**Kick-off: rack-mount RF power generator**

Our plasma chambers are driven from a service rack, through a separate matching box. The equipment team needs an RF generator that the host computer runs. Nobody stands at it during production. We expect 300 a year.

**Output**
- At least 650 W, continuous, into 50 ohms at 13.56 MHz, staying inside the ISM band.
- Harmonics 50 dB or more below the carrier.
- No damage when the plasma goes out or the match is wrong.

**Supply and surroundings**
- Three-phase 200 V, at most 1.4 kW, with a mains disconnect on the unit.
- Room air from 0 to 40 °C. The rack has no cooling water.

**Rack**
- JIS C 6010 panel, 480 x 149 mm, M5 screws on 465 x 100 mm.
- The opening is 450 mm wide. Adjustable side guides carry the weight.
- At most 550 mm from the back of the front panel to the rearmost fitting, plugs and cables apart.
- At most 22 kg with its cables.

**Connections, all at the rear**
- RF: type N socket.
- Two 36-way ribbon ports for remote control, each with its own set point.
- Two 25-way D serial ports.
- Clock in and clock out on BNC.
- Outside interlock: round M12, two pins.
- Mains on M4 terminals; earth wire with an M4 ring.

The front shows state and alarms and needs no controls.

**Safety**
- An open interlock, an overheated unit or a lifted top cover must remove RF power, whatever the software does.
- A 12 mm finger must not reach live or turning parts.
- At most 0.1 ohm from the earth connection to any cover.
- Emissions within CISPR 11 for industrial sites.

Processes and suppliers are open.

## Design

**What the rack and the plasma ask for**

I rate the output at 750 W, 15% over the need, to cover losses in the cable and matching box. Into 50 ohms that is √(750 × 50) = 194 V and 3.9 A rms. The hard cases are full power in 40 °C air, and a sudden mismatch that sends power back into the transistors.

**Decisions**

1. **A switching output stage.** A linear stage at about 55% efficiency would lose 650/0.55 − 650 = 530 W at the brief's minimum output. On the sink of decision 4 that means some 75 K above the air. I choose two MOSFETs in push-pull class E. At 42 V and 21 A they take 882 W for 750 W of RF, or 85%. The gates are always fully driven, and the main supply's voltage sets the power. A three-to-one transformer matches the pair to the load: 50/9 = 5.6 ohms.

2. **Supply and RF stage side by side.** The main supply is 278 mm long and the heat sink 240 mm. In line, with 44 mm of fan and fittings behind the panel, they would need 562 mm, over the 550 allowed. Side by side they fit a 450 mm case. The 135 mm between them takes the line filter, contactor, fuses and 24 V supply.

3. **One large fan, outside the rear panel.** A 120 mm fan pulls room air through the case. I estimate 1.6 m³/min, to be tested. With 450 W of heat the air warms by 450/(1.15 × 1005 × 0.027) = about 14 K. With the sink in this place, an inside fan would leave only 20 mm between it and the fins. Outside, the duct has almost 60 mm in which the flow can spread.
   The front panel's 228 holes of 4.5 mm give 3,600 mm². Alone they would cost nearly 90 Pa at that flow, about twice what I expect of the fan. With the right frame's 302 holes the area is 8,400 mm² and the loss about 16 Pa. The fins and the mesh in front of the fan add to this; the whole loss must be set against the fan's curve before release. The left frame's holes feed the main supply's own fans.

4. **An extruded sink with a thick base.** It is 140 x 240 x 80 mm, with fourteen gaps 7 mm wide and 68 mm deep: 0.47 m² of surface. I estimate that 100 W of the amplifier's 132 W loss reaches it. At about 15 W/m²K that raises it 100/(15 × 0.47) = 14 K above the air. The 12 mm base spreads the heat and takes blind M3 threads. The gap is just over a tenth of its depth, which the extruder's die needs.

5. **A filter in its own box.** Three air-wound coils of 2 mm silvered copper hold back the harmonics. The middle one is turned a quarter so that they don't couple. A vented aluminium shield covers them. The filter's capacitors must be RF power types, because ordinary high-voltage chips would overheat.

6. **Power measured in a rigid air line.** A 6 mm rod in a 14 mm bore gives 60 × ln(14/6) = 50.8 ohms. Two opposed loops on a small board face the rod and sample the forward and reflected waves. The line sits directly behind the output socket, so it measures what leaves the unit.

7. **Safety in copper, not in code.** The outside interlock, a switch under the top cover and a 75 °C thermostat on the sink lie in series with the contactor's coil. The coil takes 3 W/24 V = 0.125 A; the thermostat is rated for 0.5 A. If any contact opens, the main supply loses its mains. Separate comparators stop the driver on excess reflected power or current.

8. **A tray first, walls later.** A U-shaped shell would have fewer joints, but the wiring would be done between walls 143 mm high. I use a flat tray that is filled while open on all sides, then add two side frames, a rear panel, a front panel and two equal covers. The tray's floor lies 6 mm above the bottom cover, because screw heads with their washers need 3.6 mm there, and the longest screw end 4.5 mm.

9. **Steel frame, aluminium covers.** Tray and rear panel are 1.5 mm DC01 steel, the side frames 2 mm. A 2 mm 5052 cover weighs 1.0 kg; in steel it would weigh 3.0 kg, and two would bring the unit to 22.9 kg. Steel of 1.5 mm would pass on weight at 21.4 kg, but the countersinks are 1.45 mm deep and would leave a knife edge.

10. **Rails that fit the opening.** Each steel angle stands 8 mm out, so the unit is 446 mm wide in a 450 mm opening. The rails run between the two bands of side holes. Each carries 19 × 9.81/2 = 93 N. Spread along the rail, that bends its sheet with 93 × 8/(400 × 1.5²/6) = 5 N/mm², far below the 140 at which DC01 may yield.

**Making 300 a year**

- Tray, frames, covers, rear, front and socket plates: turret punched, and folded where they have bends. They need turret and press-brake tools and a countersink; bends have one thickness of inner radius and open corners. Large sheets are deburred by hand brushing.
- Rails, ledges, brackets, duct, lid and shield: laser cut and folded.
- Sink: extruded, sawn, then milled flat under the transistors and tapped.
- Coupler body: milled. Rod and earth post: turned.
- Terminal guard: milled from polycarbonate sheet.
- Coils: wound on a mandrel and silver plated.
- Boards: etched and assembled.
- Paint is masked at the laps and nut seats, where earth current must pass.

**Bought**

Programmable 50 V 1,500 W supply, 24 V supply, line filter, contactor, 10 A three-pole breaker, fan and guard, transistors, ferrites, sockets, thermostat, switch and fasteners. At 1.2 kW and a power factor of 1 the mains current is 1,200/(√3 × 200) = 3.5 A.

**Assembly**

1. Press nuts, studs and standoffs into the sheets.
2. Solder the heavy RF parts to the bare amplifier board, then screw it and the transistors to the sink. Set the bias before the lid closes it.
3. Screw supplies, filter, contactor, amplifier, breaker and driver board to the tray.
4. Build the rear panel on the bench with sockets, coupler, fan and the short leads to its control board; null the coupler there.
5. Wire the breaker, then join frames, rear panel and front panel round the tray. Lay the other harnesses from above.
6. Close the covers, test earth and insulation, and calibrate. Screw the guard over the mains terminals, fit the rails and plug in the cables.

**Check against the brief**

| Target | Verdict |
|---|---|
| 650 W continuous, ISM band | To be tested; rated 750 W, quartz clock |
| Harmonics −50 dB | To be tested |
| Survives mismatch | To be tested; see below |
| 1.4 kW from 200 V | To be tested; rated 1.2 kW |
| Mains disconnect | Met: breaker lever at the rear |
| Panel and 450 mm opening | Met: 480 x 149, 446 over the rails; 6 mm notches take M5 screws on 465 x 100 |
| Depth 550 mm | Met: 494 mm to the fan's screw heads |
| 22 kg | Met: 19 kg with cables |
| 40 °C room air, no water | To be tested; I estimate up to 62 °C beside the transistors |
| Connections, front display | To be tested with firmware; all rear connections and eight front lamps are there |
| RF removed without software | To be tested; the series circuit cuts the main supply's mains |
| 12 mm finger | Met at the case (open holes of 5.5 mm at most) and fan guard (5.6 − 1.6 = 4 mm between its rings); **missed at the mains terminals**, where the tapered tip of a test finger can enter the 8 mm under their guard |
| Earth 0.1 ohm | To be tested |
| CISPR 11 | To be tested; cover screws at most 130 mm apart |
| 300 a year | Met: no process needs a large series |

The mains block has three M4 terminal screws and, on four posts, a flat guard of 2 mm polycarbonate. Posts of 25 mm would leave 25 − 12 = 13 mm between guard and block, and a 12 mm finger would get in. Posts of 20 mm leave 8 mm, and the guard lies on the block's ribs. The screw heads end 18 mm from the panel, or 19 mm with a ring under them, so they stay clear of it. The mains wires need rings with insulated barrels, so that no bare metal shows below the block. For wiring, the guard comes off by four screws.

The 8 mm stop only a blunt finger. The jointed test finger is 12 mm thick too, but its tip tapers to about 4 mm. From above it can enter the gap, and the live brass begins 43 − 38 = 5 mm behind the block's upper edge. Before release, the guard must get a rim that closes the gap along that edge.

**Weak spots, some still open**

- At the trip limits I estimate 146 W in a transistor rated for 150 W. Four watts are too few to rest on an estimate, so this stays open: the comparators must trip earlier or a larger transistor go in, unless the measured loss and flange temperature bear the rating out. Transistors of low gain may need about 140 nH more in series with the output; the first article must show it.
- The fins draw some air that the main supply has already warmed.
- The fan comes off by four screws, but its lead ends inside, so changing it also means lifting the top cover.
- The bottom cover has no switch; it bares only the tray's underside.
- The processor's firmware isn't part of this design. Remote control and the lamps don't work without it, so it must be written and tried on the control board before release.

design.py (build123d, millimetres) builds the pieces and their assembly, and ends with product, the parts list, where each made piece names the folder of its shop programs. Its other words: bodies: what moves as one, the first standing still; joins: how the copies of a body hold; joints: a tree, each at 0 in the pose drawn; holds_by: the pair that keeps a setting, or hand, or load; order: each copy with the way it comes from, and how far; show: about six seconds of the product at work; stands: false if it is held, hung or bolted down; mounted: what a wall, door or bench holds; slack: loose by nature, but captive; yearly: how many are made in a year; spec: the ratings, loads, sizes and flows of such a product; harnesses: wires and cables with their ends, holds and runs, cut to length. Part 1 of 3:

FILE: design.py
"""Rack-mount RF power generator, 13.56 MHz, 750 W. The rear panel lies at y = 0 and faces -y."""
from math import cos, pi, radians, sin

from build123d import *


# Case
PANEL_W, PANEL_H, PANEL_T = 480, 149, 3  # JIS C 6010 rack panel
RACK_X, RACK_PITCH, NOTCH_W, NOTCH_DEPTH = 232.5, 100, 6, 13  # JIS C 6010: M5 screws, 465 x 100
SLOT_L, SLOT_W, SLOT_PITCH = 6, 3.5, 66.5
MID = PANEL_H / 2
SIDE, LOW, HIGH = 215, 3, 146  # outer faces of the side frames
DEPTH = 450
FOIL, THIN, SHEET, FRAME_T, BOARD_T = 0.5, 1, 1.5, 2, 1.6  # every bend has one thickness of inner radius
INSIDE = SIDE - FRAME_T
LIP, WIDE_LIP, FRONT_LIP, REAR_LIP = 17, 53, 22, 16
COVER_W, COVER_L, COVER_T = 423, DEPTH - 0.5, 2
CLEAR = {2.5: 2.9, 3: 3.4, 4: 4.5, 5: 5.5}
SHANK = {3: 4.2, 4: 5.4}  # holes for clinch nuts and standoffs
COUNTERSINK = 6.3  # ISO 7046 M3
COVER_X, COVER_YS, COVER_XS, LIP_SCREW_Y = 203, (30, 160, 290, 420), (-130, 0, 130), 10
FRAME_SCREWS, LIP_SCREWS = [(s * COVER_X, y) for s in (-1, 1) for y in COVER_YS], [(x, LIP_SCREW_Y) for x in COVER_XS]
REAR_SIDE_SCREWS = [(LIP_SCREW_Y, z) for z in (35, 114)]
STUD_X, STUD_ZS = 203, (35, MID, 114)
FRONT_STUDS = [(s * STUD_X, z) for s in (-1, 1) for z in STUD_ZS]
RAIL_Z, RAIL_H, RAIL_W, RAIL_HOLE = 67, 20, 8, 12  # 446 over the rails, for the JIS C 6010 opening of 450
RAIL_L, RAIL_LEAD, RAIL_TIP = 400, 15, 5
RAIL_SCREWS = [(y, RAIL_Z + RAIL_HOLE) for y in (10, 200, 390)]
LEDGE_L, LEDGE_H, LEDGE_HOLE, LEDGE_XS = 320, 11.5, 8, (-145, -45, 45, 145)
LEDGE_STUDS = [(x, z) for z in (LOW + LEDGE_HOLE, HIGH - LEDGE_HOLE) for x in LEDGE_XS]
LEDGE_SCREWS = [(x, DEPTH - y) for x, y in LIP_SCREWS]
VENT_D, VENT_PITCH, VENT_COLUMNS, VENT_ROWS, VENT_Z = 4.5, 10, 33, 7, 17
SIDE_VENT_ZS, SIDE_VENT_COLUMNS = (32, 97), 22
SUPPLY_VENT_Y, SINK_VENT_Y = 135, 325  # room air for the main supply's fans and for the fins
LAMP_AT = (-117.5, 94.5)
LAMPS = [(x, z) for x in (-17.5, 17.5) for z in (15, 5, -5, -15)]
LAMP_BOARD, LAMP_SCREWS, LAMP_GAP = (70, 50), [(x, z) for x in (-29, 29) for z in (-19, 19)], 5

# Rear panel, as (x, z)
JACK_AT = (-184, 120)
JACK_SCREWS = [(x, z) for x in (-9.1, 9.1) for z in (-9.1, 9.1)]  # type N flange, 25.4 square
N_THREAD, N_PITCH, JACK_FLANGE = 15.88, 1.058, 2  # 5/8-24 UNEF
EAR_SCREWS = [(-20, 13), (20, 13)]
TAG_W, TAG_BELOW, TAG_ABOVE, TAG_OUT, TAG_LIP = 26, 15, 25.5, 12, 12.5
BREAKER_AT, BREAKER_WINDOW = (-132, MID), (61, 38)
LEVER_RISE, LEVER_DEPTH, LEVER_SWING = 3.5, 9, 40
BLOCK_AT, BLOCK_PITCH, BLOCK_T = (-50, 33), 16.5, 12
POLES = [(k * BLOCK_PITCH, 0) for k in (-1, 0, 1)]
BLOCK_SCREWS = [(k * BLOCK_PITCH, 0) for k in (-2, 2)]
POSTS = [(BLOCK_AT[0] + x, z) for x, _ in BLOCK_SCREWS for z in (12, 49)]
GUARD_POST = dict(flats=5.5, length=20, stud=3, stud_length=8, tap=3, tap_depth=7)  # leaves 8 mm between block and guard, too little for a blunt 12 mm finger but not for a tapered tip
TERMINAL_GUARD, TERMINAL_GUARD_AT, TERMINAL_SEAT = (78, 46, 2), (BLOCK_AT[0], 30.5), BLOCK_T + 1.5
EARTH_POST = dict(flats=10, length=12, stud=5, stud_length=14, tap=4, tap_depth=7.5)
EARTH_AT = (-119, 18.5)
BNCS, INTERLOCK_AT, INTERLOCK_PINS = [(-66, 121.5), (-66, 101.5)], (-66, 81.5), [(0, -2.5), (0, 2.5)]
SOCKET_HOLE, SOCKET_FLATS, SOCKET_DEPTH = 12.3, 11.2, 11  # the flats keep the interlock socket from turning
BNC_THREAD, BNC_PITCH, BNC_FLANGE, BAYONET_Z = 9.53, 0.794, 12, 10  # 3/8-32 UNEF
RIBBONS, RIBBON_WINDOW = [(-49.5, 99), (-23.5, 99)], (16.5, 69.5)
RIBBON_PITCH, RIBBON_SCREWS = 2.16, [(0, -29.85), (0, 29.85)]  # 36-way ribbon connector, IEEE 1284 B
DSUBS, DSUB_WINDOW = [(2.5, 87.5), (23.5, 87.5)], (13, 54)
DSUB_SCREWS = [(0, -23.5), (0, 23.5)]  # 25-way D connector, IEC 60807-3
RIBBON_CUTOUT, DSUB_CUTOUT = (11, 50), (11, 40)  # in the socket plate
PLUG_AT, PLUG_HOLE, GROMMET_AT, GROMMET_HOLE = (13.5, 126), 14, (49, 57.5), 12
SPACERS, SPACER_L = [(-73.5, 134), (-73.5, 63.5), (13, 63.5), (43.5, 131), (43.5, 101), (49, 78)], 12
FAN_AT, FAN_W, FAN_T, FAN_HALF = (124, 67.5), 119, 38, 52.4  # 120 mm fan, screws 104.8 apart
FAN_SCREWS = [(x, z) for x in (-FAN_HALF, FAN_HALF) for z in (-FAN_HALF, FAN_HALF)]
GUARD_WIRE, GUARD_RINGS, GUARD_R, GUARD_PITCH = 1.6, 10, 8, 5.6
MESH_D, MESH_PITCH, MESH_COUNT, MESH_FROM = 4.5, (6, 5.2), (20, 22), (65.5, 16.3)  # webs of one thickness

HANK_AT, HANK_R, HANK_W, HANK_H = (-15, 185), 115, 21, 88

# Tray and units, as (x, y)
FOOT_L = 6  # standoffs carry the tray's rear edge on the rear panel's lip
TRAY_Z, TRAY_Y, TRAY_LIP, TRAY_FRONT_LIP = LOW + SHEET + FOOT_L, (3.5, 437), 19, 12
TRAY_NOTCH = ((-91, -9), (0, 12))  # for the guard posts' nuts
TRAY_SCREWS = [(y, 20) for y in (50, 220, 390)]
SUPPLY_AT, SUPPLY_SIZE = (-141.5, 243), (127, 278, 83.5)
SUPPLY_SCREWS = [(x, y) for x in (-45, 45) for y in (-115, 115)]
SUPPLY_STRIP, SUPPLY_PORT = (23.5, 35), (72, 70)  # terminals on its front face, as (x, z); programming socket in its side, as (y, z)
TIE_MOUNT_AT, TIE_MOUNT_H = (-95, 148), 4
AUX_AT, AUX_SIZE, AUX_SCREWS = (-10, 400), (51, 68, 28), [(0, -27.5), (0, 27.5)]
FILTER_AT, FILTER_L, FILTER_SCREWS = (-25, 135), 88, [(-23, -51), (23, 51)]
CONTACTOR_AT, CONTACTOR_SCREWS = (-25, 270), [(-17.5, -30), (17.5, 30)]
FUSE_AT, FUSE_SIZE, FUSE_SCREWS = (19, 170), (22, 36, 24), [(0, -25), (0, 25)]
BRACKET_Y, BRACKET_W, BRACKET_H, BRACKET_FOOT, BRACKET_T = 60, 70, 100, 38, 3
BRACKET_SCREWS, BREAKER_SCREWS = [(x, y) for x in (-27, 27) for y in (15, 31)], [(x, z) for x in (-20, 20) for z in (-26, 26)]
DRIVER_AT, DRIVER_BOARD, STANDOFF_L = (130, 380), (90, 60), 10
DRIVER_SCREWS = [(x, y) for x in (-40, 40) for y in (-25, 25)]
STRIP_T = 10
MAINS_LANE, FEED_LANE, FAN_LANE, SIGNAL_LANE = -66, -48, 18, 40
BRIDGES = [(x, y) for x in (MAINS_LANE, SIGNAL_LANE) for y in (120, 200, 280)] + [(FAN_LANE, 120), (FEED_LANE, 385)]
BRIDGE_L, BRIDGE_W, BRIDGE_H = 20, 5, 3.5

# Amplifier, from the middle of the sink's upper rear edge
SINK_W, SINK_L, SINK_H, SINK_BASE, SINK_LEG = 140, 240, 80, 12, 8
FIN_T, FIN_GAP, FIN_GAPS = 2, 7, 14
SINK_AT, SINK_TOP = (127, 60), TRAY_Z + SINK_H
SINK_SCREWS = [(s * (SINK_W - SINK_LEG) / 2, y) for s in (-1, 1) for y in (30, 210)]
DUCT_TOP, DUCT_LAP, DUCT_SCREWS = 44, 16, [(9, -22), (9, -62)]
LID_Y, LID_LAP, LID_GAP, LID_SCREWS = (2.5, 207), 28, 1, [(y, -22) for y in (45, 115, 192)]
COVER_SWITCH_Y, COVER_SWITCH_DROP, COVER_SWITCH_T, COVER_SWITCH_SCREWS = 172, 24.5, 10.3, [(-11.1, -5.15), (11.1, 5.15)]
AMP_W, AMP_Y = 136, (4, 236)
AMP_SCREWS = [(s * x, y) for s in (-1, 1) for x, y in ((62, 92), (33, 177), (62, 229))]
FETS, FET_WINDOW = [(-19, 155), (19, 155)], (74, 11)
FET_SCREWS = [(-13.95, 0), (13.95, 0)]  # SOT502 flange
STRAP_W, STRAP_L = 7, 21
SWITCH_AT, SWITCH_SIZE, SWITCH_SCREWS, SWITCH_LEADS = (46, 155), (10, 19), [(0, -6.5)], [(-2.54, 14), (2.54, 14)]  # TO-220
SHIELD_AT, SHIELD_W, SHIELD_L, SHIELD_H, SHIELD_GAP = (0, 35), 110, 54, 36, 3
SHIELD_SCREWS = [(x, y) for x in (-62, 62) for y in (-17, 17)]
BLEED_D, BLEEDS = 5, [(8 * k, z) for k in range(-6, 7) for z in (12, 20)]  # a little air passes over the coils
COIL_WIRE, COIL_R, COIL_PITCH, COIL_TURNS, COIL_AXIS, LEG_DEPTH = 2, 11, 3, 6.5, 15, 3  # 650 nH
COILS = [(34, 35, 0), (0, 35, 90), (-34, 35, 0)]  # the middle one is turned so that they don't couple
COIL_LEGS = [(s * COIL_R, s * COIL_PITCH * COIL_TURNS / 2) for s in (1, -1)]
CORE_Y, CORE_X, CORE_D, CORE_BORE, CORE_L = 111, 14, 26, 12.5, 29
TUBE_D, TUBE_WALL, TUBE_L = 12, 1, 35
PLATE_W, PLATE_H, PLATE_FOOT = 24, 24, 8
WINDING_D, LEAD_D, WINDING_LEADS = 7, 2, [(7, -30), (-7, -30)]
CHOKE_AT, CHOKE_CORE, CHOKE_WIRE, CHOKE_LEADS = (-48, 122), (29, 19, 14), 2.5, [(-10, -13), (-10, 13)]
FEED_AT, FEED_PINS, DRIVE_AT = (-47, 226), [(-4.76, 0), (4.76, 0)], (0, 218)
OUTPUT_AT, OUTPUT_AXIS, OUTPUT_BODY, OUTPUT_PIN = (-57, 74), 11.5, (18, 20, 22), 1.8
OUTPUT_LEGS = [(x, y) for x in (-5.08, 5.08) for y in (-5.08, 5.08)]
RELIEF_D, RELIEF_DEPTH = 12, 4

# Coupler and control board
COUPLER_W, COUPLER_L, COUPLER_BELOW, COUPLER_ABOVE, EAR_W, EAR_T = 30, 70, 14, 18, 48, 10
LINE_BORE, ROD_D, ROD_Z, ROD_CUP, CUP_DEPTH = 14, 6, (-66, -1), 3.1, 7  # a 50 ohm air line
PICKUP_L, PICKUP_OFFSET, PICKUP_SCREWS = 46, 5, [(x, y) for x in (-11, 11) for y in (-18, 18)]
NULL_TRIMMERS = [(s * 3.2, -s * 15.5) for s in (-1, 1)]
TAP_DEPTH, DRILL_DEPTH = 7.5, 9
CONTROL_CORNERS, BOARD_END, PLATE_END = [(36, 58), (36, 70), (54, 70), (54, 139.5)], -98, -79

X, Y, Z = Vector(1, 0, 0), Vector(0, 1, 0), Vector(0, 0, 1)
ORIGIN = [(0, 0)]
STANDING = (Align.CENTER, Align.CENTER, Align.MIN)
TAP_DRILL = {3: 2.5, 4: 3.3}


def around(centre, points):
    return [(centre[0] + u, centre[1] + v) for u, v in points]


def mesh_holes():
    """The staggered field behind the fan, solid round the fan's screws."""
    field = [((i + j % 2 / 2) * MESH_PITCH[0], j * MESH_PITCH[1]) for j in range(MESH_COUNT[1]) for i in range(MESH_COUNT[0])]
    return [p for p in around(MESH_FROM, field) if all((Vector(p) - Vector(s)).length > 9 for s in around(FAN_AT, FAN_SCREWS))]


def vent_holes(middle, low, columns):
    first = middle - (columns - 1) * VENT_PITCH / 2
    return [(first + (i + j % 2 / 2) * VENT_PITCH, low + j * VENT_PITCH / 2) for j in range(VENT_ROWS) for i in range(columns - j % 2)]


COIL_PADS = [tuple((Pos(x, y) * Rot(Z=turn) * Pos(leg)).position)[:2] for x, y, turn in COILS for leg in COIL_LEGS]
OUTPUT_PADS = around(OUTPUT_AT, ORIGIN + OUTPUT_LEGS)
RELIEFS = COIL_PADS + around(CHOKE_AT, CHOKE_LEADS) + around(FEED_AT, FEED_PINS) + OUTPUT_PADS + [DRIVE_AT]
FET_TAPS = [p for at in FETS for p in around(at, FET_SCREWS)]
AMP_HOLES = AMP_SCREWS + around(SHIELD_AT, SHIELD_SCREWS)
SINK_TAPS = AMP_HOLES + FET_TAPS + around(SWITCH_AT, SWITCH_SCREWS)
UNDER_SCREWS = around(SUPPLY_AT, SUPPLY_SCREWS) + around(SINK_AT, SINK_SCREWS)
UNIT_FEET = [(around(FILTER_AT, FILTER_SCREWS), SHEET), (around(CONTACTOR_AT, CONTACTOR_SCREWS) + around(FUSE_AT, FUSE_SCREWS), 3),
             (around((BREAKER_AT[0], BRACKET_Y), BRACKET_SCREWS), BRACKET_T)]
UNIT_SCREWS = [p for points, _ in UNIT_FEET for p in points]
LAMP_STUDS = around(LAMP_AT, LAMP_SCREWS)
RIBBON_HOLES = [p for at in RIBBONS for p in around(at, RIBBON_SCREWS)]
DSUB_HOLES = [p for at in DSUBS for p in around(at, DSUB_SCREWS)]


# Features, each added to the part that is being built


def block(x, y, z, mode=Mode.ADD):
    """A box between the limits on each axis."""
    with Locations((min(x), min(y), min(z))):
        Box(*(abs(b - a) for a, b in (x, y, z)), align=Align.MIN, mode=mode)


def bosses(d, span, points=ORIGIN, plane=Plane.XY, mode=Mode.ADD):
    """Cylinders between two heights over a plane."""
    with Locations(plane.offset(min(span))), Locations(*points):
        Cylinder(d / 2, max(span) - min(span), align=STANDING, mode=mode)


def holes(d, span, points=ORIGIN, plane=Plane.XY):
    bosses(d, span, points, plane, Mode.SUBTRACT)


def pad(w, h, r, span, points=ORIGIN, mode=Mode.ADD):
    """Rectangles, rounded if r is given, between two heights."""
    with BuildSketch(Plane.XY.offset(span[0])) as outline, Locations(*points):
        RectangleRounded(w, h, r) if r else Rectangle(w, h)
    extrude(outline.sketch, span[1] - span[0], mode=mode)


def hexagon(flats, span, points=ORIGIN, mode=Mode.ADD, turn=30):
    with BuildSketch(Plane.XY.offset(span[0])) as outline, Locations(*points):
        RegularPolygon(flats / 2, 6, major_radius=False, rotation=turn)
    extrude(outline.sketch, span[1] - span[0], mode=mode)


def two_flats(d, flats, span, points=ORIGIN, mode=Mode.ADD):
    with BuildSketch(Plane.XY.offset(span[0])) as outline, Locations(*points):
        Circle(d / 2)
        Rectangle(flats, d, mode=Mode.INTERSECT)
    extrude(outline.sketch, span[1] - span[0], mode=mode)


def flange(corner, out, up, length, height, t):
    """A square bend and its leg. corner: the middle of the outer edge, as if sharp; out: the way the flat ran."""
    with BuildSketch(Plane(corner, x_dir=out, z_dir=out.cross(up))) as section:
        with Locations((-2 * t, 2 * t)):
            Circle(2 * t)
            Circle(t, mode=Mode.SUBTRACT)
        Rectangle(2 * t, 2 * t, align=(Align.MAX, Align.MIN), mode=Mode.INTERSECT)
        with Locations((0, 2 * t)):
            Rectangle(t, height - 2 * t, align=(Align.MAX, Align.MIN))
    extrude(section.sketch, length / 2, both=True)


def tapped(d, points, plane=Plane.XY, depth=TAP_DEPTH, drilled=DRILL_DEPTH):
    """Blind tapped holes under a plane."""
    holes(d, (-depth, 0), points, plane)
    holes(TAP_DRILL[d], (-drilled, 0), points, plane)


def cross_recess(d, top):
    for w, h in ((d, d / 4), (d / 4, d)):
        pad(w, h, 0, (top - 0.4 * d, top), mode=Mode.SUBTRACT)


# Sheet metal


def make_rear_panel():
    flat, end = INSIDE - 2 * SHEET, SIDE - LIP - 0.5
    start, through = WIDE_LIP + 0.5 - SIDE, (-SHEET, 0)
    with BuildPart() as panel:
        block((-flat, flat), (LOW + 2 * SHEET, HIGH - 2 * SHEET), through)
        flange(((start + end) / 2, HIGH, 0), Y, -Z, end - start, REAR_LIP, SHEET)
        flange((0, LOW, 0), -Y, -Z, 2 * end, REAR_LIP, SHEET)
        for s in (-1, 1):
            flange((s * INSIDE, MID, 0), X * s, -Z, HIGH - LOW - 12, REAR_LIP, SHEET)
        for d, span in ((SHANK[3], (-HIGH, -MID)), (CLEAR[3], (-MID, 0))):
            holes(d, span, [(x, -y) for x, y in LIP_SCREWS], Plane.XZ)
        for d, points in ((SHANK[3], REAR_SIDE_SCREWS), (SHANK[4], RAIL_SCREWS[:1])):
            holes(d, (-SIDE, SIDE), [(z, -y) for y, z in points], Plane.YZ)
        holes(SHANK[4], through, around(FAN_AT, FAN_SCREWS))
        for size, points in ((BREAKER_WINDOW, [BREAKER_AT]), (RIBBON_WINDOW, RIBBONS), (DSUB_WINDOW, DSUBS)):
            pad(*size, 0, through, points, Mode.SUBTRACT)
        holes(CLEAR[3], through, around(JACK_AT, JACK_SCREWS + EAR_SCREWS) + SPACERS + POSTS)
        holes(CLEAR[4], through, around(BLOCK_AT, BLOCK_SCREWS))
        holes(CLEAR[5], through, [EARTH_AT])
        holes(10, through, around(BLOCK_AT, POLES))
        holes(BNC_FLANGE + 1, through, BNCS)
        two_flats(SOCKET_HOLE, SOCKET_FLATS, through, [INTERLOCK_AT], Mode.SUBTRACT)
        holes(GROMMET_HOLE, through, [GROMMET_AT])
        holes(PLUG_HOLE, through, [PLUG_AT])
        holes(LINE_BORE, through, [JACK_AT])
        holes(MESH_D, through, mesh_holes())
    return panel.part


def control_outline(end):
    return [(end, CONTROL_CORNERS[0][1]), *CONTROL_CORNERS, (end, CONTROL_CORNERS[-1][1])]


def make_socket_plate():  # clamped behind the rear panel; it takes the plugging force and earths the cable screens
    through = (0, SHEET)
    with BuildPart() as plate:
        with BuildSketch():
            Polygon(*control_outline(PLATE_END), align=None)
        extrude(amount=SHEET)
        for size, points in ((RIBBON_CUTOUT, RIBBONS), (DSUB_CUTOUT, DSUBS)):
            pad(*size, 0, through, points, Mode.SUBTRACT)
        holes(CLEAR[3], through, SPACERS + RIBBON_HOLES + DSUB_HOLES)
        holes(9.7, through, BNCS)
        holes(18, through, [INTERLOCK_AT, PLUG_AT])
    return plate.part


def make_front_panel():
    through = (-PANEL_T, 0)
    with BuildPart() as panel:
        with BuildSketch(), Locations((0, MID)):
            Rectangle(PANEL_W, PANEL_H)
            with GridLocations(PANEL_W, RACK_PITCH, 2, 2):
                SlotOverall(2 * NOTCH_DEPTH, NOTCH_W, mode=Mode.SUBTRACT)
            with GridLocations(2 * RACK_X, SLOT_PITCH, 2, 3):
                SlotOverall(SLOT_L, SLOT_W, mode=Mode.SUBTRACT)
        extrude(amount=-PANEL_T)
        holes(5.5, through, around(LAMP_AT, LAMPS))
        holes(4, through, FRONT_STUDS)  # flush studs under the paint
        holes(3, through, LAMP_STUDS + LEDGE_STUDS)
        holes(VENT_D, through, vent_holes(0, VENT_Z, VENT_COLUMNS))
    return panel.part


def side_frame(s, top_lip, vent_y):
    """A channel with its outer face at x = 0; s is the side of the case."""
    t = FRAME_T
    length = DEPTH - 3 * t
    with BuildPart() as frame:
        block((0, -s * t), (0, DEPTH - 2 * t), (LOW + 2 * t, HIGH - 2 * t))
        flange((0, length / 2, HIGH), Z, X * -s, length, top_lip, t)
        flange((0, length / 2, LOW), -Z, X * -s, length, LIP, t)
        flange((0, DEPTH, MID), Y, X * -s, HIGH - LOW - 8 * t, FRONT_LIP, t)
        holes(SHANK[3], (LOW, HIGH), [(s * (COVER_X - SIDE), y) for y in COVER_YS])
        holes(SHANK[4], (-t, t), RAIL_SCREWS[1:], Plane.YZ)
        holes(CLEAR[3], (-t, t), REAR_SIDE_SCREWS, Plane.YZ)
        holes(CLEAR[4], (-t, t), TRAY_SCREWS + RAIL_SCREWS[:1], Plane.YZ)
        holes(VENT_D, (-t, t), [p for z in SIDE_VENT_ZS for p in vent_holes(vent_y, z, SIDE_VENT_COLUMNS)], Plane.YZ)
        holes(CLEAR[4], (-DEPTH, t - DEPTH), [(s * (STUD_X - SIDE), z) for z in STUD_ZS], Plane.XZ)
    return frame.part


def make_left_frame():
    return side_frame(-1, WIDE_LIP, SUPPLY_VENT_Y)


def make_right_frame():
    return side_frame(1, LIP, SINK_VENT_Y)


def make_cover():
    with BuildPart() as cover:
        Box(COVER_W, COVER_L, COVER_T, align=(Align.CENTER, Align.MIN, Align.MIN))
        with Locations(Plane.XY.offset(COVER_T)), Locations(*FRAME_SCREWS, *LIP_SCREWS, *LEDGE_SCREWS):
            CounterSinkHole(CLEAR[3] / 2, COUNTERSINK / 2, counter_sink_angle=90)
    return cover.part


def angle(length, height, width):
    block((0, SHEET), (-length / 2, length / 2), (2 * SHEET, height))
    flange((0, 0, 0), -Z, X, length, width, SHEET)


def make_side_rail():
    end = RAIL_L / 2
    with BuildPart() as rail:
        angle(RAIL_L, RAIL_H, RAIL_W)
        holes(CLEAR[4], (0, SHEET), [(y - end, RAIL_HOLE) for y, _ in RAIL_SCREWS], Plane.YZ)
        with BuildSketch():  # the tapered ends lead it into the rack
            Polygon((RAIL_W, end - RAIL_LEAD), (RAIL_W, end), (RAIL_TIP, end), align=None)
            mirror(about=Plane.XZ)
        extrude(amount=SHEET, both=True, mode=Mode.SUBTRACT)
    return rail.part


def make_cover_ledge():  # each cover's front edge is screwed to one, which closes that seam against RF
    with BuildPart() as ledge:
        angle(LEDGE_L, LEDGE_H, REAR_LIP)
        holes(CLEAR[3], (0, SHEET), [(x, LEDGE_HOLE) for x in LEDGE_XS], Plane.YZ)
        holes(SHANK[3], (0, SHEET), [(y, x) for x, y in LIP_SCREWS])
    return ledge.part


def make_tray():
    flat, half = INSIDE - 2 * SHEET, BRIDGE_L / 2
    with BuildPart() as tray:
        block((-flat, flat), TRAY_Y, (-SHEET, 0))
        for s in (-1, 1):
            flange((s * INSIDE, DEPTH / 2, -SHEET), X * s, Z, DEPTH - 50, TRAY_LIP, SHEET)
        flange((0, TRAY_Y[1] + 2 * SHEET, -SHEET), Y, Z, 2 * (SIDE - FRONT_LIP - 3), TRAY_FRONT_LIP, SHEET)
        block(*TRAY_NOTCH, (-SHEET, 0), Mode.SUBTRACT)
        holes(SHANK[4], (-SIDE, SIDE), around((0, -TRAY_Z), TRAY_SCREWS), Plane.YZ)
        holes(SHANK[4], (-SHEET, 0), UNIT_SCREWS)
        holes(CLEAR[4], (-SHEET, 0), UNDER_SCREWS)
        holes(CLEAR[3], (-SHEET, 0), around(AUX_AT, AUX_SCREWS))
        holes(SHANK[3], (-SHEET, 0), around(DRIVER_AT, DRIVER_SCREWS) + LIP_SCREWS)
        for z, mode in ((0, Mode.ADD), (-SHEET, Mode.SUBTRACT)):  # bridges for cable ties
            with BuildSketch(*[Plane((x, y, z), x_dir=Y, z_dir=X) for x, y in BRIDGES]):
                Polygon((-half, 0), (half, 0), (half - BRIDGE_H, BRIDGE_H), (BRIDGE_H - half, BRIDGE_H), align=None)
            extrude(amount=BRIDGE_W / 2, both=True, mode=mode)
    return tray.part


def make_duct():  # leads the fan's air through the fins
    half, rear, front = SINK_W / 2 + THIN, SHEET + 0.5 - SINK_AT[1], -2 * THIN
    with BuildPart() as duct:
        block((2 * THIN - half, half - 2 * THIN), (rear, 0), (DUCT_TOP - THIN, DUCT_TOP))
        flange((0, 2 * THIN, DUCT_TOP), Y, -Z, SINK_W - 4 * THIN, DUCT_TOP - 0.5, THIN)
        for s in (-1, 1):
            flange((s * half, (rear + front) / 2, DUCT_TOP), X * s, -Z, front - rear, DUCT_TOP + SINK_H - 0.5, THIN)
            block((s * half, s * (half - THIN)), (front, DUCT_LAP), (0.5 - SINK_H, 0))
        holes(CLEAR[3], (-half, half), DUCT_SCREWS, Plane.YZ)
        holes(BLEED_D, (-2 * THIN, 0), around((0, BOARD_T), BLEEDS), Plane.XZ)
    return duct.part


def make_amplifier_lid():  # with the sink it closes all live RF parts in
    (rear, front), t, half = LID_Y, THIN, SINK_W / 2 + THIN
    with BuildPart() as lid:
        block((2 * t - half, half - 2 * t), (rear + 2 * t, front - 2 * t), (DUCT_TOP - t, DUCT_TOP))
        for s, y, gap in ((-1, rear, 0.5), (1, front, BOARD_T + LID_GAP)):
            flange((0, y, DUCT_TOP), Y * s, -Z, 2 * half - 6 * t, DUCT_TOP - gap, t)
            flange((s * half, (rear + front) / 2, DUCT_TOP), X * s, -Z, front - rear - 6 * t, DUCT_TOP + LID_LAP, t)
        block((-half, half), (0, DUCT_LAP + 0.5), (-LID_LAP, 0.5), Mode.SUBTRACT)
        pad(4 * t, OUTPUT_BODY[0] + 1, 0, (-LID_LAP, BOARD_T + 2 * OUTPUT_AXIS), [(-half, OUTPUT_AT[1])], Mode.SUBTRACT)
        holes(CLEAR[3], (-half, half), LID_SCREWS, Plane.YZ)
        holes(SHANK[3], (-half, 0), around((COVER_SWITCH_Y, HIGH - COVER_SWITCH_DROP - SINK_TOP), from_inside(COVER_SWITCH_SCREWS)), Plane.YZ)
        holes(BLEED_D, (-front, 0), around((0, BOARD_T), BLEEDS), Plane.XZ)
    return lid.part


def make_source_strap():  # clamped on a transistor's flange, and soldered to the ground copper on both sides of it
    with BuildPart() as strap:
        Box(STRAP_W, STRAP_L, FOIL, align=STANDING)
        Hole(CLEAR[3] / 2)
    return strap.part


def make_filter_shield():
    x, y, t = SHIELD_W / 2, SHIELD_L / 2, THIN
    with BuildPart() as shield:
        pad(SHIELD_W - 4 * t, SHIELD_L - 4 * t, 0, (SHIELD_H - t, SHIELD_H))
        for s in (-1, 1):
            flange((0, s * y, SHIELD_H), Y * s, -Z, SHIELD_W - 6 * t, SHIELD_H - SHIELD_GAP, t)
            flange((s * x, 0, SHIELD_H), X * s, -Z, SHIELD_L - 6 * t, SHIELD_H - 2 * t, t)
            flange((s * (x - t), 0, 0), -Z, X * s, SHIELD_L - 6 * t, AMP_W / 2 - x, t)
        holes(CLEAR[3], (0, t), SHIELD_SCREWS)
        holes(BLEED_D, (-y, y), BLEEDS, Plane.XZ)
    return shield.part


def make_breaker_bracket():
    t = BRACKET_T
    with BuildPart() as bracket:
        block((-BRACKET_W / 2, BRACKET_W / 2), (0, t), (2 * t, BRACKET_H))
        flange((0, 0, 0), -Z, Y, BRACKET_W, BRACKET_FOOT, t)
        holes(CLEAR[4], (0, t), BRACKET_SCREWS)
        holes(CLEAR[4], (-t, 0), around((0, MID - TRAY_Z), BREAKER_SCREWS), Plane.XZ)
    return bracket.part


def make_jack_tag():
    with BuildPart() as tag:
        block((-TAG_W / 2, TAG_W / 2), (-TAG_BELOW, TAG_ABOVE - 2 * SHEET), (0, SHEET))
        flange((0, TAG_ABOVE, 0), Y, Z, TAG_W, TAG_OUT - 2 * SHEET, SHEET)
        flange((0, TAG_ABOVE, TAG_OUT), Z, -Y, TAG_W, TAG_LIP, SHEET)
        holes(LINE_BORE, (0, SHEET))
        holes(CLEAR[3], (0, SHEET), JACK_SCREWS)
    return tag.part


# Machined pieces


def make_heat_sink():
    with BuildPart() as sink:
        with BuildSketch(Plane.XZ):
            Rectangle(SINK_W, SINK_H, align=(Align.CENTER, Align.MAX))
            with Locations((0, -SINK_H)), GridLocations(FIN_T + FIN_GAP, 0, FIN_GAPS, 1):
                SlotOverall(2 * (SINK_H - SINK_BASE), FIN_GAP, rotation=90, mode=Mode.SUBTRACT)
        extrude(amount=-SINK_L)
        holes(RELIEF_D, (-RELIEF_DEPTH, 0), RELIEFS)  # room under the board's through legs
        tapped(3, SINK_TAPS)
        tapped(4, SINK_SCREWS, Plane((0, 0, -SINK_H), x_dir=-X, z_dir=-Z))
        for s in (-1, 1):
            holes(3, (s * SINK_W / 2, s * (SINK_W / 2 - SINK_LEG)), DUCT_SCREWS + LID_SCREWS, Plane.YZ)
    return sink.part


PICKUP_SEAT = Plane((0, -PICKUP_OFFSET, -COUPLER_L / 2), x_dir=X, z_dir=-Y)


def make_coupler_body():
    along = (-COUPLER_L, 0)
    with BuildPart() as body:
        block((-COUPLER_W / 2, COUPLER_W / 2), (-COUPLER_BELOW, COUPLER_ABOVE), along)
        block((-EAR_W / 2, EAR_W / 2), (COUPLER_ABOVE - EAR_T, COUPLER_ABOVE), along)
        holes(LINE_BORE, along)
        with BuildSketch(PICKUP_SEAT):
            Rectangle(COUPLER_W, PICKUP_L)
        extrude(amount=COUPLER_BELOW, mode=Mode.SUBTRACT)
        tapped(3, JACK_SCREWS + EAR_SCREWS)
        tapped(3, PICKUP_SCREWS, PICKUP_SEAT)
        tapped(3, JACK_SCREWS, Plane((0, 0, -COUPLER_L), x_dir=-X, z_dir=-Z))
    return body.part


def make_coupler_rod():  # a solder cup in each end takes the pin of a jack
    with BuildPart() as rod:
        bosses(ROD_D, ROD_Z)
        holes(ROD_CUP, (ROD_Z[0], ROD_Z[0] + CUP_DEPTH))
        holes(ROD_CUP, (ROD_Z[1] - CUP_DEPTH, ROD_Z[1]))
    return rod.part


PITCH, NECK_L, POST_CHAMFER = {2.5: 0.45, 3: 0.5, 4: 0.7, 5: 0.8}, 1.2, 0.4


def post(flats, length, stud, stud_length, tap, tap_depth):
    with BuildPart() as part:
        bosses(flats + 2, (0, length))
        chamfer(part.edges().sort_by(Axis.Z)[-1], 1 + POST_CHAMFER / 2)
        hexagon(flats, (0, length), mode=Mode.INTERSECT, turn=0)
        bosses(stud - 1.5 * PITCH[stud], (-NECK_L, 0))
        bosses(stud, (-stud_length, -NECK_L))
        chamfer(part.edges().sort_by(Axis.Z)[0], POST_CHAMFER)
        tapped(tap, ORIGIN, Plane.XY.offset(length), tap_depth, tap_depth + 2)
    return part.part


def make_guard_post():
    return post(**GUARD_POST)


def make_earth_post():
    return post(**EARTH_POST)


def make_terminal_guard():  # covers the live mains terminals
    w, h, t = TERMINAL_GUARD
    with BuildPart() as guard:
        pad(w, h, 3, (0, t), [TERMINAL_GUARD_AT])
        holes(CLEAR[3], (0, t), POSTS)
    return guard.part


# Wound parts


def make_filter_coil():
    (x, y), _ = COIL_LEGS
    with BuildPart() as coil:
        with BuildLine():
            turns = Helix(COIL_PITCH, COIL_PITCH * COIL_TURNS, COIL_R, mode=Mode.PRIVATE)
            path = Plane((0, -y, COIL_AXIS), x_dir=-X, z_dir=Y) * turns
            add(path)
        with BuildSketch(Plane((-x, -y, COIL_AXIS))):
            Circle(COIL_WIRE / 2)
        sweep(is_frenet=True)
        bosses(COIL_WIRE, (-LEG_DEPTH, COIL_AXIS), COIL_LEGS)
    return coil.part


def end_plate(xs):
    """Carries the transformer's tubes; its foot is soldered to the board."""
    width = xs[-1] - xs[0] + PLATE_W
    with BuildPart() as plate:
        block((-width / 2, width / 2), (0, THIN), (2 * THIN, PLATE_H))
        flange((0, 0, 0), -Z, Y, width, PLATE_FOOT, THIN)
        holes(TUBE_D + 0.25, (-THIN, 0), [(x, CORE_D / 2) for x in xs], Plane.XZ)
    return plate.part


def make_drain_plate():
    return end_plate([0])


def make_tap_plate():
    return end_plate([-CORE_X, CORE_X])


def sleeve(d, bore, span):
    with BuildPart() as part:
        bosses(d, span)
        holes(bore, span)
    return part.part


def make_primary_tube():
    return sleeve(TUBE_D, TUBE_D - 2 * TUBE_WALL, (-TUBE_L / 2, TUBE_L / 2))


def make_output_winding():  # three turns through both tubes, 5.6 ohm to 50; drawn as one bundle
    with BuildPart() as winding:
        with BuildSketch(mode=Mode.PRIVATE) as eye:
            SlotCenterToCenter(TUBE_L + 1, 2 * CORE_X, rotation=90)
        with BuildSketch(Plane.XZ), Locations((CORE_X, 0)):
            Circle(WINDING_D / 2)
        sweep(path=eye.wire())
        bosses(LEAD_D, (-CORE_D / 2, 0), WINDING_LEADS)
    return winding.part


def make_choke_winding():  # ten turns, drawn as the room that they fill
    (d, bore, h), w = CHOKE_CORE, CHOKE_WIRE
    with BuildPart() as winding:
        with BuildSketch(Plane.XZ), Locations(((d + bore) / 4, w + h / 2)):
            RectangleRounded((d - bore) / 2 + 2 * w, h + 2 * w, w)
            Rectangle((d - bore) / 2, h, mode=Mode.SUBTRACT)
        revolve()
        block((-d, -bore / 2), (-4, 4), (h / 2, 2 * h), Mode.SUBTRACT)  # between the first turn and the last
        bosses(w, (-LEG_DEPTH, h / 2), CHOKE_LEADS)
    return winding.part


# Boards


def board(size, screws):
    with BuildPart() as part:
        Box(*size, BOARD_T, align=STANDING)
        holes(3.2, (0, BOARD_T), screws)
    return part.part


def make_lamp_board():
    return board(LAMP_BOARD, LAMP_SCREWS)


def make_driver_board():
    return board(DRIVER_BOARD, DRIVER_SCREWS)


def make_pickup_board():
    return board((COUPLER_W, PICKUP_L - 1), PICKUP_SCREWS)


def make_amplifier_board():
    with BuildPart() as part:
        block((-AMP_W / 2, AMP_W / 2), AMP_Y, (0, BOARD_T))
        pad(*FET_WINDOW, 1, (0, BOARD_T), [(0, FETS[0][1])], Mode.SUBTRACT)
        pad(SWITCH_SIZE[0] + 1, SWITCH_SIZE[1] + 1, 1, (0, BOARD_T), [SWITCH_AT], Mode.SUBTRACT)
        holes(3.2, (0, BOARD_T), AMP_HOLES)
        holes(OUTPUT_PIN + 0.2, (0, BOARD_T), OUTPUT_PADS)
        holes(COIL_WIRE + 0.2, (0, BOARD_T), COIL_PADS)
        holes(CHOKE_WIRE + 0.2, (0, BOARD_T), around(CHOKE_AT, CHOKE_LEADS))
    return part.part


def from_inside(points):
    return [(-x, z) for x, z in points]


def make_control_board():
    with BuildPart() as part:
        with BuildSketch():
            Polygon(*from_inside(control_outline(BOARD_END)[::-1]), align=None)
        extrude(amount=BOARD_T)
        fillet(part.edges().filter_by(Axis.Z), 1)
        holes(3.2, (0, BOARD_T), from_inside(SPACERS))
        holes(12, (0, BOARD_T), from_inside([INTERLOCK_AT]))  # the interlock lead and its plug pass through
    return part.part


# Bought parts. Those on the rear panel stand on z = 0 and point outward.

PAN_HEAD = {2.5: (5, 2.1), 3: (5.6, 2.4), 4: (8, 3.1)}


def make_pan_screw(d, length):
    head, height = PAN_HEAD[d]
    with BuildPart() as screw:
        bosses(head, (0, height))
        fillet(screw.edges().sort_by(Axis.Z)[-1], height / 2)
        bosses(d, (-length, 0))
        cross_recess(d, height)
    return screw.part


def make_sunk_screw(length):
    with BuildPart() as screw:
        Cone(1.5, COUNTERSINK / 2, COUNTERSINK / 2 - 1.5, align=(Align.CENTER, Align.CENTER, Align.MAX))
        bosses(3, (-length, 0))
        bosses(5.5, (-length, 0), mode=Mode.INTERSECT)
        cross_recess(2.5, 0)
    return screw.part


def make_nut(d, flats, height):
    with BuildPart() as nut:
        hexagon(flats, (0, height))
        Hole(d / 2)
    return nut.part


def make_lock_nut(d, flats, height):
    with BuildPart() as nut:
        hexagon(flats, (0, 0.8 * d))
        bosses(flats - 0.8, (0, height))
        Hole(d / 2)
    return nut.part


def make_clinch_nut(d, body, height):
    with BuildPart() as nut:
        bosses(body, (0, height))
        bosses(SHANK[d], (-0.9, 0))
        holes(d, (-0.9, height))
    return nut.part


def make_stud(d, length):
    with BuildPart() as stud:
        bosses(d, (0, length))
    return stud.part


def n_barrel():
    bosses(14, (0, 19))
    bosses(N_THREAD, (7, 17.5))
    holes(8.1, (9.8, 19))
    bosses(3, (9.8, 15))


def make_rf_jack():
    with BuildPart() as jack:
        pad(25.4, 25.4, 3, (0, JACK_FLANGE))
        holes(CLEAR[3], (0, JACK_FLANGE), JACK_SCREWS)
        n_barrel()
        bosses(10, (-2.5, 0))
        bosses(3, (-10, 0))
    return jack.part


def make_output_jack():
    (w, h, length), pin = OUTPUT_BODY, (0, -SINK_W / 2 - THIN - OUTPUT_AT[0])
    with BuildPart() as jack:
        pad(w, h, 1, (-length, 0))
        n_barrel()
        bosses(3, (0, OUTPUT_AXIS), around(pin, OUTPUT_LEGS), Plane.XZ)
        bosses(OUTPUT_PIN, (0, OUTPUT_AXIS + LEG_DEPTH), around(pin, ORIGIN + OUTPUT_LEGS), Plane.XZ)
    return jack.part


RF_PLUG_L, RF_PLUG_SEAT = 42, 10


def make_rf_plug():  # the coupling nut turns on the body; drawn as one
    with BuildPart() as plug:
        bosses(21, (0, 16))
        bosses(17, (16, 38))
        bosses(14, (38, RF_PLUG_L))  # gland nut
        chamfer(plug.edges().filter_by(GeomType.CIRCLE), 0.6)
        with Locations((0, 0, 10)), PolarLocations(10.6, 30):  # knurl
            Box(0.9, 0.9, 9, rotation=(0, 0, 45), mode=Mode.SUBTRACT)
        pad(2, 12, 0, (29, 37), [(-8.5, 0), (8.5, 0)], Mode.SUBTRACT)
        holes(N_THREAD, (0, 9))
        bosses(8, (1, 9))
        holes(7, (1, 9))
        bosses(1.6, (5, 9))
    return plug.part


def make_breaker():
    with BuildPart() as breaker:
        pad(60, 72, 1, (-BRACKET_Y, -6))
        pad(60, 37, 0.5, (-6, 1))
        pad(8.4, 17, 0, (-17, 1), [(0, LEVER_RISE)], Mode.SUBTRACT)
        holes(3.1, (-7, 7), [(LEVER_RISE, -LEVER_DEPTH)], Plane.YZ)
        holes(4, (-1, 1), [(-10.5, -11.5)])  # trip button
        holes(4, (-BRACKET_Y, 8 - BRACKET_Y), BREAKER_SCREWS)
    return breaker.part


def make_breaker_lever():
    with BuildPart() as lever:
        pad(8, 6, 1, (0, 19))
        bosses(14, (-4, 4), plane=Plane.YZ)
        bosses(3, (-6.9, 6.9), plane=Plane.YZ)
    return lever.part


def make_mains_block():
    with BuildPart() as body:
        pad(78, 25, 1.5, (0, BLOCK_T), [(0, -2.5)])
        pad(2.5, 26, 1, (0, 20), [(k * BLOCK_PITCH, -3) for k in (-1.5, -0.5, 0.5, 1.5)])
        bosses(9.6, (-7, 0), POLES)
        holes(6.5, (-7, BLOCK_T), POLES)
        holes(CLEAR[4], (0, BLOCK_T), BLOCK_SCREWS)
        holes(2.5, (BLOCK_T - 4, BLOCK_T), around((0, -9), BLOCK_SCREWS))
    return body.part


def make_mains_terminal():
    with BuildPart() as terminal:
        bosses(10, (BLOCK_T, BLOCK_T + 1.5))
        bosses(6.5, (-7, BLOCK_T))
        pad(6.3, 0.8, 0, (-15, -7))
        holes(4, (4, BLOCK_T + 1.5))
    return terminal.part


def d_shell(w, h, span, mode=Mode.ADD):
    """The keystone outline of ribbon and D connectors."""
    with BuildSketch(Plane.XY.offset(span[0])) as outline:
        Trapezoid(h, w, 80, rotation=90)
        fillet(outline.vertices(), w / 3)
    extrude(outline.sketch, span[1] - span[0], mode=mode)


BOARD_DEPTH, FLANGE_FACE, RIBBON_FACE = 2 * SHEET + SPACER_L, -0.5, 6.5


def socket_body(cutout):
    pad(cutout[0] - 0.5, cutout[1] - 1, 1, (-BOARD_DEPTH, -SHEET))


def make_ribbon_socket():
    with BuildPart() as socket:
        socket_body(RIBBON_CUTOUT)
        with BuildSketch(Plane.XY.offset(-SHEET)) as ears:
            Polygon((7.5, 0), (7.5, 28.5), (3, 34), (-3, 34), (-7.5, 28.5), (-7.5, 0), align=None)
            mirror(about=Plane.XZ)
            fillet(ears.vertices().filter_by(lambda v: abs(v.Y) > 30), 3)
        extrude(amount=SHEET + FLANGE_FACE)
        d_shell(13.5, 51, (FLANGE_FACE, RIBBON_FACE))
        d_shell(11.5, 48.5, (FLANGE_FACE, RIBBON_FACE), Mode.SUBTRACT)
        holes(3.2, (-SHEET, 0), RIBBON_SCREWS)
        for s in (-1, 1):  # wire latches on their lugs
            pad(3.5, 2, 0, (FLANGE_FACE, 2.5), [(-5.5, s * 27), (5.5, s * 27)])
            with BuildLine(Plane((0, s * 27, 1), x_dir=X, z_dir=(0, -2, s))) as bail:
                FilletPolyline((-6, 0), (-6, 5), (-3.5, 16), (3.5, 16), (6, 5), (6, 0), radius=1.5)
            with BuildSketch(Plane(bail.wire() @ 0, z_dir=bail.wire() % 0)):
                Circle(0.45)
            sweep()
    return socket.part


def make_ribbon_insert():
    mouth = (0.5, RIBBON_FACE)
    with BuildPart() as insert:
        d_shell(11.5, 48.5, (FLANGE_FACE, RIBBON_FACE - 0.5))
        pad(4.5, 42, 0, mouth, mode=Mode.SUBTRACT)
        pad(6.5, 1, 0, mouth, [(0, (k - 8.5) * RIBBON_PITCH) for k in range(18)], Mode.SUBTRACT)
    return insert.part


DSUB_FACE, DSUB_STUD = 5.5, (-8.5, -SHEET)


def make_serial_socket():
    with BuildPart() as socket:
        socket_body(DSUB_CUTOUT)
        pad(12.5, 53, 1, (-SHEET, FLANGE_FACE))
        d_shell(8.2, 39, (FLANGE_FACE, DSUB_FACE))
        d_shell(7.2, 37.8, (FLANGE_FACE, DSUB_FACE), Mode.SUBTRACT)
        hexagon(4.8, (FLANGE_FACE, DSUB_FACE), DSUB_SCREWS)
        holes(2.5, (FLANGE_FACE, DSUB_FACE), DSUB_SCREWS)
        bosses(3, DSUB_STUD, DSUB_SCREWS)
    return socket.part


def make_serial_insert():
    with BuildPart() as insert:
        d_shell(7.2, 37.8, (FLANGE_FACE, DSUB_FACE))
        holes(1.1, (1, DSUB_FACE), [(1.42 * (-1) ** k, (k - 12) * 1.385) for k in range(25)])
    return insert.part


HOOD_L, HOOD_W, HOOD_EAR = 40, 16, 8


def make_serial_plug():
    with BuildPart() as hood:
        with BuildSketch(Plane.YZ):
            Polygon((0, 0), (29, 0), (29, HOOD_EAR), (18.5, HOOD_EAR), (18.5, 18), (8, HOOD_L), (0, HOOD_L), align=None)
            mirror(about=Plane.YZ)
        extrude(amount=HOOD_W / 2, both=True)
        chamfer(hood.edges(), 0.6)
        d_shell(9.4, 40.2, (-5, 0))
        d_shell(8.4, 39.2, (-5, 0), Mode.SUBTRACT)
        holes(CLEAR[2.5], (0, HOOD_EAR), DSUB_SCREWS)
    return hood.part


def make_bnc_socket():
    with BuildPart() as socket:
        bosses(BNC_THREAD, (-BOARD_DEPTH, -SHEET))
        bosses(BNC_FLANGE, (-SHEET, 0))
        bosses(9.6, (0, 14))
        bosses(2, (-5.5, 5.5), [(0, BAYONET_Z)], Plane.YZ)  # bayonet pins, IEC 61169-8
        holes(8.3, (6, 14))
        bosses(4.7, (6, 13.5))
    return socket.part


def make_dust_cap():
    with BuildPart() as cap:
        bosses(12.5, (2, 14))
        bosses(14, (14, 16))
        fillet(cap.edges().sort_by(Axis.Z)[-1], 1)
        holes(9.3, (2, 14))
        holes(11.2, (BAYONET_Z - 1, BAYONET_Z + 1))
    return cap.part


def make_interlock_socket():
    with BuildPart() as socket:
        hexagon(16, (0, 2))
        bosses(12, (2, 8))
        two_flats(12, SOCKET_FLATS - 0.2, (-8, 0))
        bosses(1.6, (-SOCKET_DEPTH, -8), INTERLOCK_PINS)  # solder cups
    return socket.part


INTERLOCK_PLUG_L = 34


def make_interlock_plug():  # the coupling ring turns on the body; drawn as one
    with BuildPart() as plug:
        for d, span in ((17, (0, 9)), (14, (9, 26)), (10, (26, INTERLOCK_PLUG_L))):
            bosses(d, span)
        chamfer(plug.edges().filter_by(GeomType.CIRCLE), 0.5)
        pad(5, 17, 1, (27, 32))  # cable clamp and its two screws
        bosses(3.5, (-4, 4), [(-6.5, 29.5), (6.5, 29.5)], Plane.YZ)
        holes(12, (0, 5))
    return plug.part


LUG_BARREL = (3.5, 9)  # crimped round the wire


def make_earth_lug():
    with BuildPart() as lug:
        bosses(6, (-0.4, 0.4), plane=Plane.YZ)
        bosses(4.4, (2.5, LUG_BARREL[1]))
        holes(3.4, LUG_BARREL)
        holes(3.2, (-1, 1), plane=Plane.YZ)
    return lug.part


def make_hank_tape():
    with BuildPart() as tape:
        with BuildSketch(Plane.XZ), Locations((0, HANK_H / 2)):
            RectangleRounded(HANK_W, HANK_H, 4)
            RectangleRounded(HANK_W - 1, HANK_H - 1, 3.5, mode=Mode.SUBTRACT)
        extrude(amount=6, both=True)
    return tape.part


def make_grommet(hole, bore=0):
    with BuildPart() as grommet:
        bosses(18, (0, 3))
        fillet(grommet.edges().sort_by(Axis.Z)[-1], 2)
        bosses(hole, (-SHEET, 0))
        bosses(hole + 2, (-SHEET - 1.5, -SHEET))
        if bore:
            Hole(bore / 2)
    return grommet.part


def make_fan_frame():
    with BuildPart() as frame:
        bosses(FAN_W - 1, (0, FAN_T))
        pad(FAN_W, FAN_W, 6, (0, 4))
        pad(FAN_W, FAN_W, 6, (FAN_T - 7, FAN_T))
        holes(114, (0, FAN_T))
        with BuildPart(mode=Mode.SUBTRACT), Locations((0, 0, FAN_T - 6)):  # the mouth flares into the corners
            Cone(56, 65, 6, align=STANDING)
            Box(115, 115, 6, align=STANDING, mode=Mode.INTERSECT)
        bosses(54, (FAN_T - 4, FAN_T))
        with Locations((0, 0, FAN_T - 1.5)), PolarLocations(45, 4, 42):
            Box(44, 6, 3, rotation=(0, 0, -15))
        bosses(8, (6, FAN_T))
        holes(CLEAR[4], (0, FAN_T), FAN_SCREWS)
        block((-FAN_W / 2, -50), (28, 40), (12, 28))  # lead outlet
    return frame.part


def make_fan_rotor():
    with BuildPart() as blade:
        with BuildSketch(Plane.XY.offset(6)):
            Polygon((22, -2), (55, -4), (55, 4), (22, 2), align=None)
        with BuildSketch(Plane.XY.offset(30)):
            Polygon((22, -2), (55, -4), (55, 4), (22, 2), align=None, rotation=50)
        loft()
    with BuildPart() as rotor:
        bosses(52, (3, FAN_T - 5))
        with PolarLocations(0, 5):
            add(blade.part)
        holes(8.1, (5.9, FAN_T))
    return rotor.part


def make_fan_guard():
    r, reach = GUARD_WIRE / 2, FAN_HALF * 2 ** 0.5
    with BuildPart() as leg:
        with BuildLine(Plane.XY.offset(r)):
            Line((GUARD_R - 2, -3), (reach, -3))
            ThreePointArc((reach, -3), (reach + 3, 0), (reach, 3))
            Line((reach, 3), (GUARD_R - 2, 3))
        with BuildSketch(Plane.YZ.offset(GUARD_R - 2)), Locations((-3, r)):
            Circle(r)
        sweep()
    with BuildPart() as guard:
        with PolarLocations(0, 4, 45):
            add(leg.part)
        bosses(2 * GUARD_R, (0.4, 1))  # centre plate
        with Locations((0, 0, 2.5 * r)):
            for k in range(GUARD_RINGS):
                Torus(GUARD_R + k * GUARD_PITCH, r)
    return guard.part


def make_main_supply():
    w, length, h = SUPPLY_SIZE
    with BuildPart() as supply:
        Box(*SUPPLY_SIZE, align=STANDING)
        holes(56, (length / 2 - 3, length / 2), [(-w / 4, h / 2), (w / 4, h / 2)], Plane.XZ)  # its own fans, which draw in
        pad(10, 6.5, 0, (SUPPLY_PORT[1] - 2.5, SUPPLY_PORT[1] + 2.5), [(w / 2, SUPPLY_PORT[0])], Mode.SUBTRACT)
        holes(4, (0, 8), SUPPLY_SCREWS)
    return supply.part


def make_aux_supply():
    with BuildPart() as supply:
        Box(*AUX_SIZE, align=STANDING)
        holes(3, (0, 6), AUX_SCREWS)
    return supply.part


def make_line_filter():
    with BuildPart() as unit:
        pad(58, 114, 3, (0, SHEET))
        pad(58, FILTER_L, 2, (0, 42))
        holes(CLEAR[4], (0, SHEET), FILTER_SCREWS)
    return unit.part


def make_terminal_strip(length, poles):  # on the end face of a bought unit
    with BuildPart() as strip:
        block((-length / 2, length / 2), (0, STRIP_T), (-10, 10))
        holes(4, (8, 10), [((k - (poles - 1) / 2) * 10, STRIP_T / 2) for k in range(poles)])
    return strip.part

def make_contactor():
    with BuildPart() as unit:
        pad(45, 70, 3, (0, 3))
        pad(45, 48, 2, (0, 48))
        pad(45, 24, 2, (48, 60))
        holes(CLEAR[4], (0, 3), CONTACTOR_SCREWS)
    return unit.part


def make_fuse_block():  # for the fan's thin lead
    with BuildPart() as unit:
        pad(FUSE_SIZE[0], 62, 3, (0, 3))
        Box(*FUSE_SIZE, align=STANDING)
        holes(CLEAR[4], (0, 3), FUSE_SCREWS)
    return unit.part


def make_power_transistor():
    with BuildPart() as transistor:
        pad(34, 9.8, 1, (0, BOARD_T))
        pad(20, 9.4, 0.5, (BOARD_T, 4.5))
        pad(12.7, 19.5, 0, (BOARD_T, BOARD_T + 0.15))  # gate and drain leads
        holes(3.3, (0, BOARD_T), FET_SCREWS)
    return transistor.part


def make_thermal_switch():
    with BuildPart() as switch:
        pad(*SWITCH_SIZE, 0.5, (0, THIN))
        pad(SWITCH_SIZE[0], 12, 0.5, (0, 4.5), [(0, 3.5)])
        pad(0.8, 7, 0, (BOARD_T, BOARD_T + 0.5), around((0, -1.5), SWITCH_LEADS))
        holes(CLEAR[3], (0, THIN), SWITCH_SCREWS)
    return switch.part


def make_cover_switch():  # drawn as one, with its roller lever pressed down by the top cover
    roller = (10, COVER_SWITCH_DROP - 2.4)
    with BuildPart() as switch:
        pad(28, 16, 2.5, (0, COVER_SWITCH_T))
        with BuildSketch(Plane.XY.offset(3)):
            Polygon((-10, 7), (-9, 7), (roller[0] + 1, roller[1]), roller, align=None)
        extrude(amount=4.3)
        bosses(4.8, (2.75, 7.55), [roller])
        pad(0.5, 7, 0, (2.75, 7.55), [(-5, -11.5), (5, -11.5)])
        holes(3.1, (0, COVER_SWITCH_T), COVER_SWITCH_SCREWS)
    return switch.part


def make_tie_mount():
    with BuildPart() as mount:
        pad(19, 19, 2, (0, 1))
        pad(8, 5, 0, (1, TIE_MOUNT_H))
        pad(4.5, 5, 0, (1, TIE_MOUNT_H - 1), mode=Mode.SUBTRACT)
    return mount.part


# Places. The z axis of each is the way from which the piece is fitted.


def facing(way, points):
    return [Plane(p, z_dir=way).location for p in points]


def outside(points, out=0):
    """On the rear panel, so far out from its face."""
    return [Plane.XZ.location * Pos(x, z, out) for x, z in points]


def inward(points, y):
    return [Plane((x, y, z), x_dir=-X, z_dir=Y).location for x, z in points]


def on_tray(points, z=0):
    return [Pos(x, y, TRAY_Z + z) for x, y in points]


def under_tray(points, down=0):
    return facing(-Z, [(x, y, TRAY_Z - SHEET - down) for x, y in points])
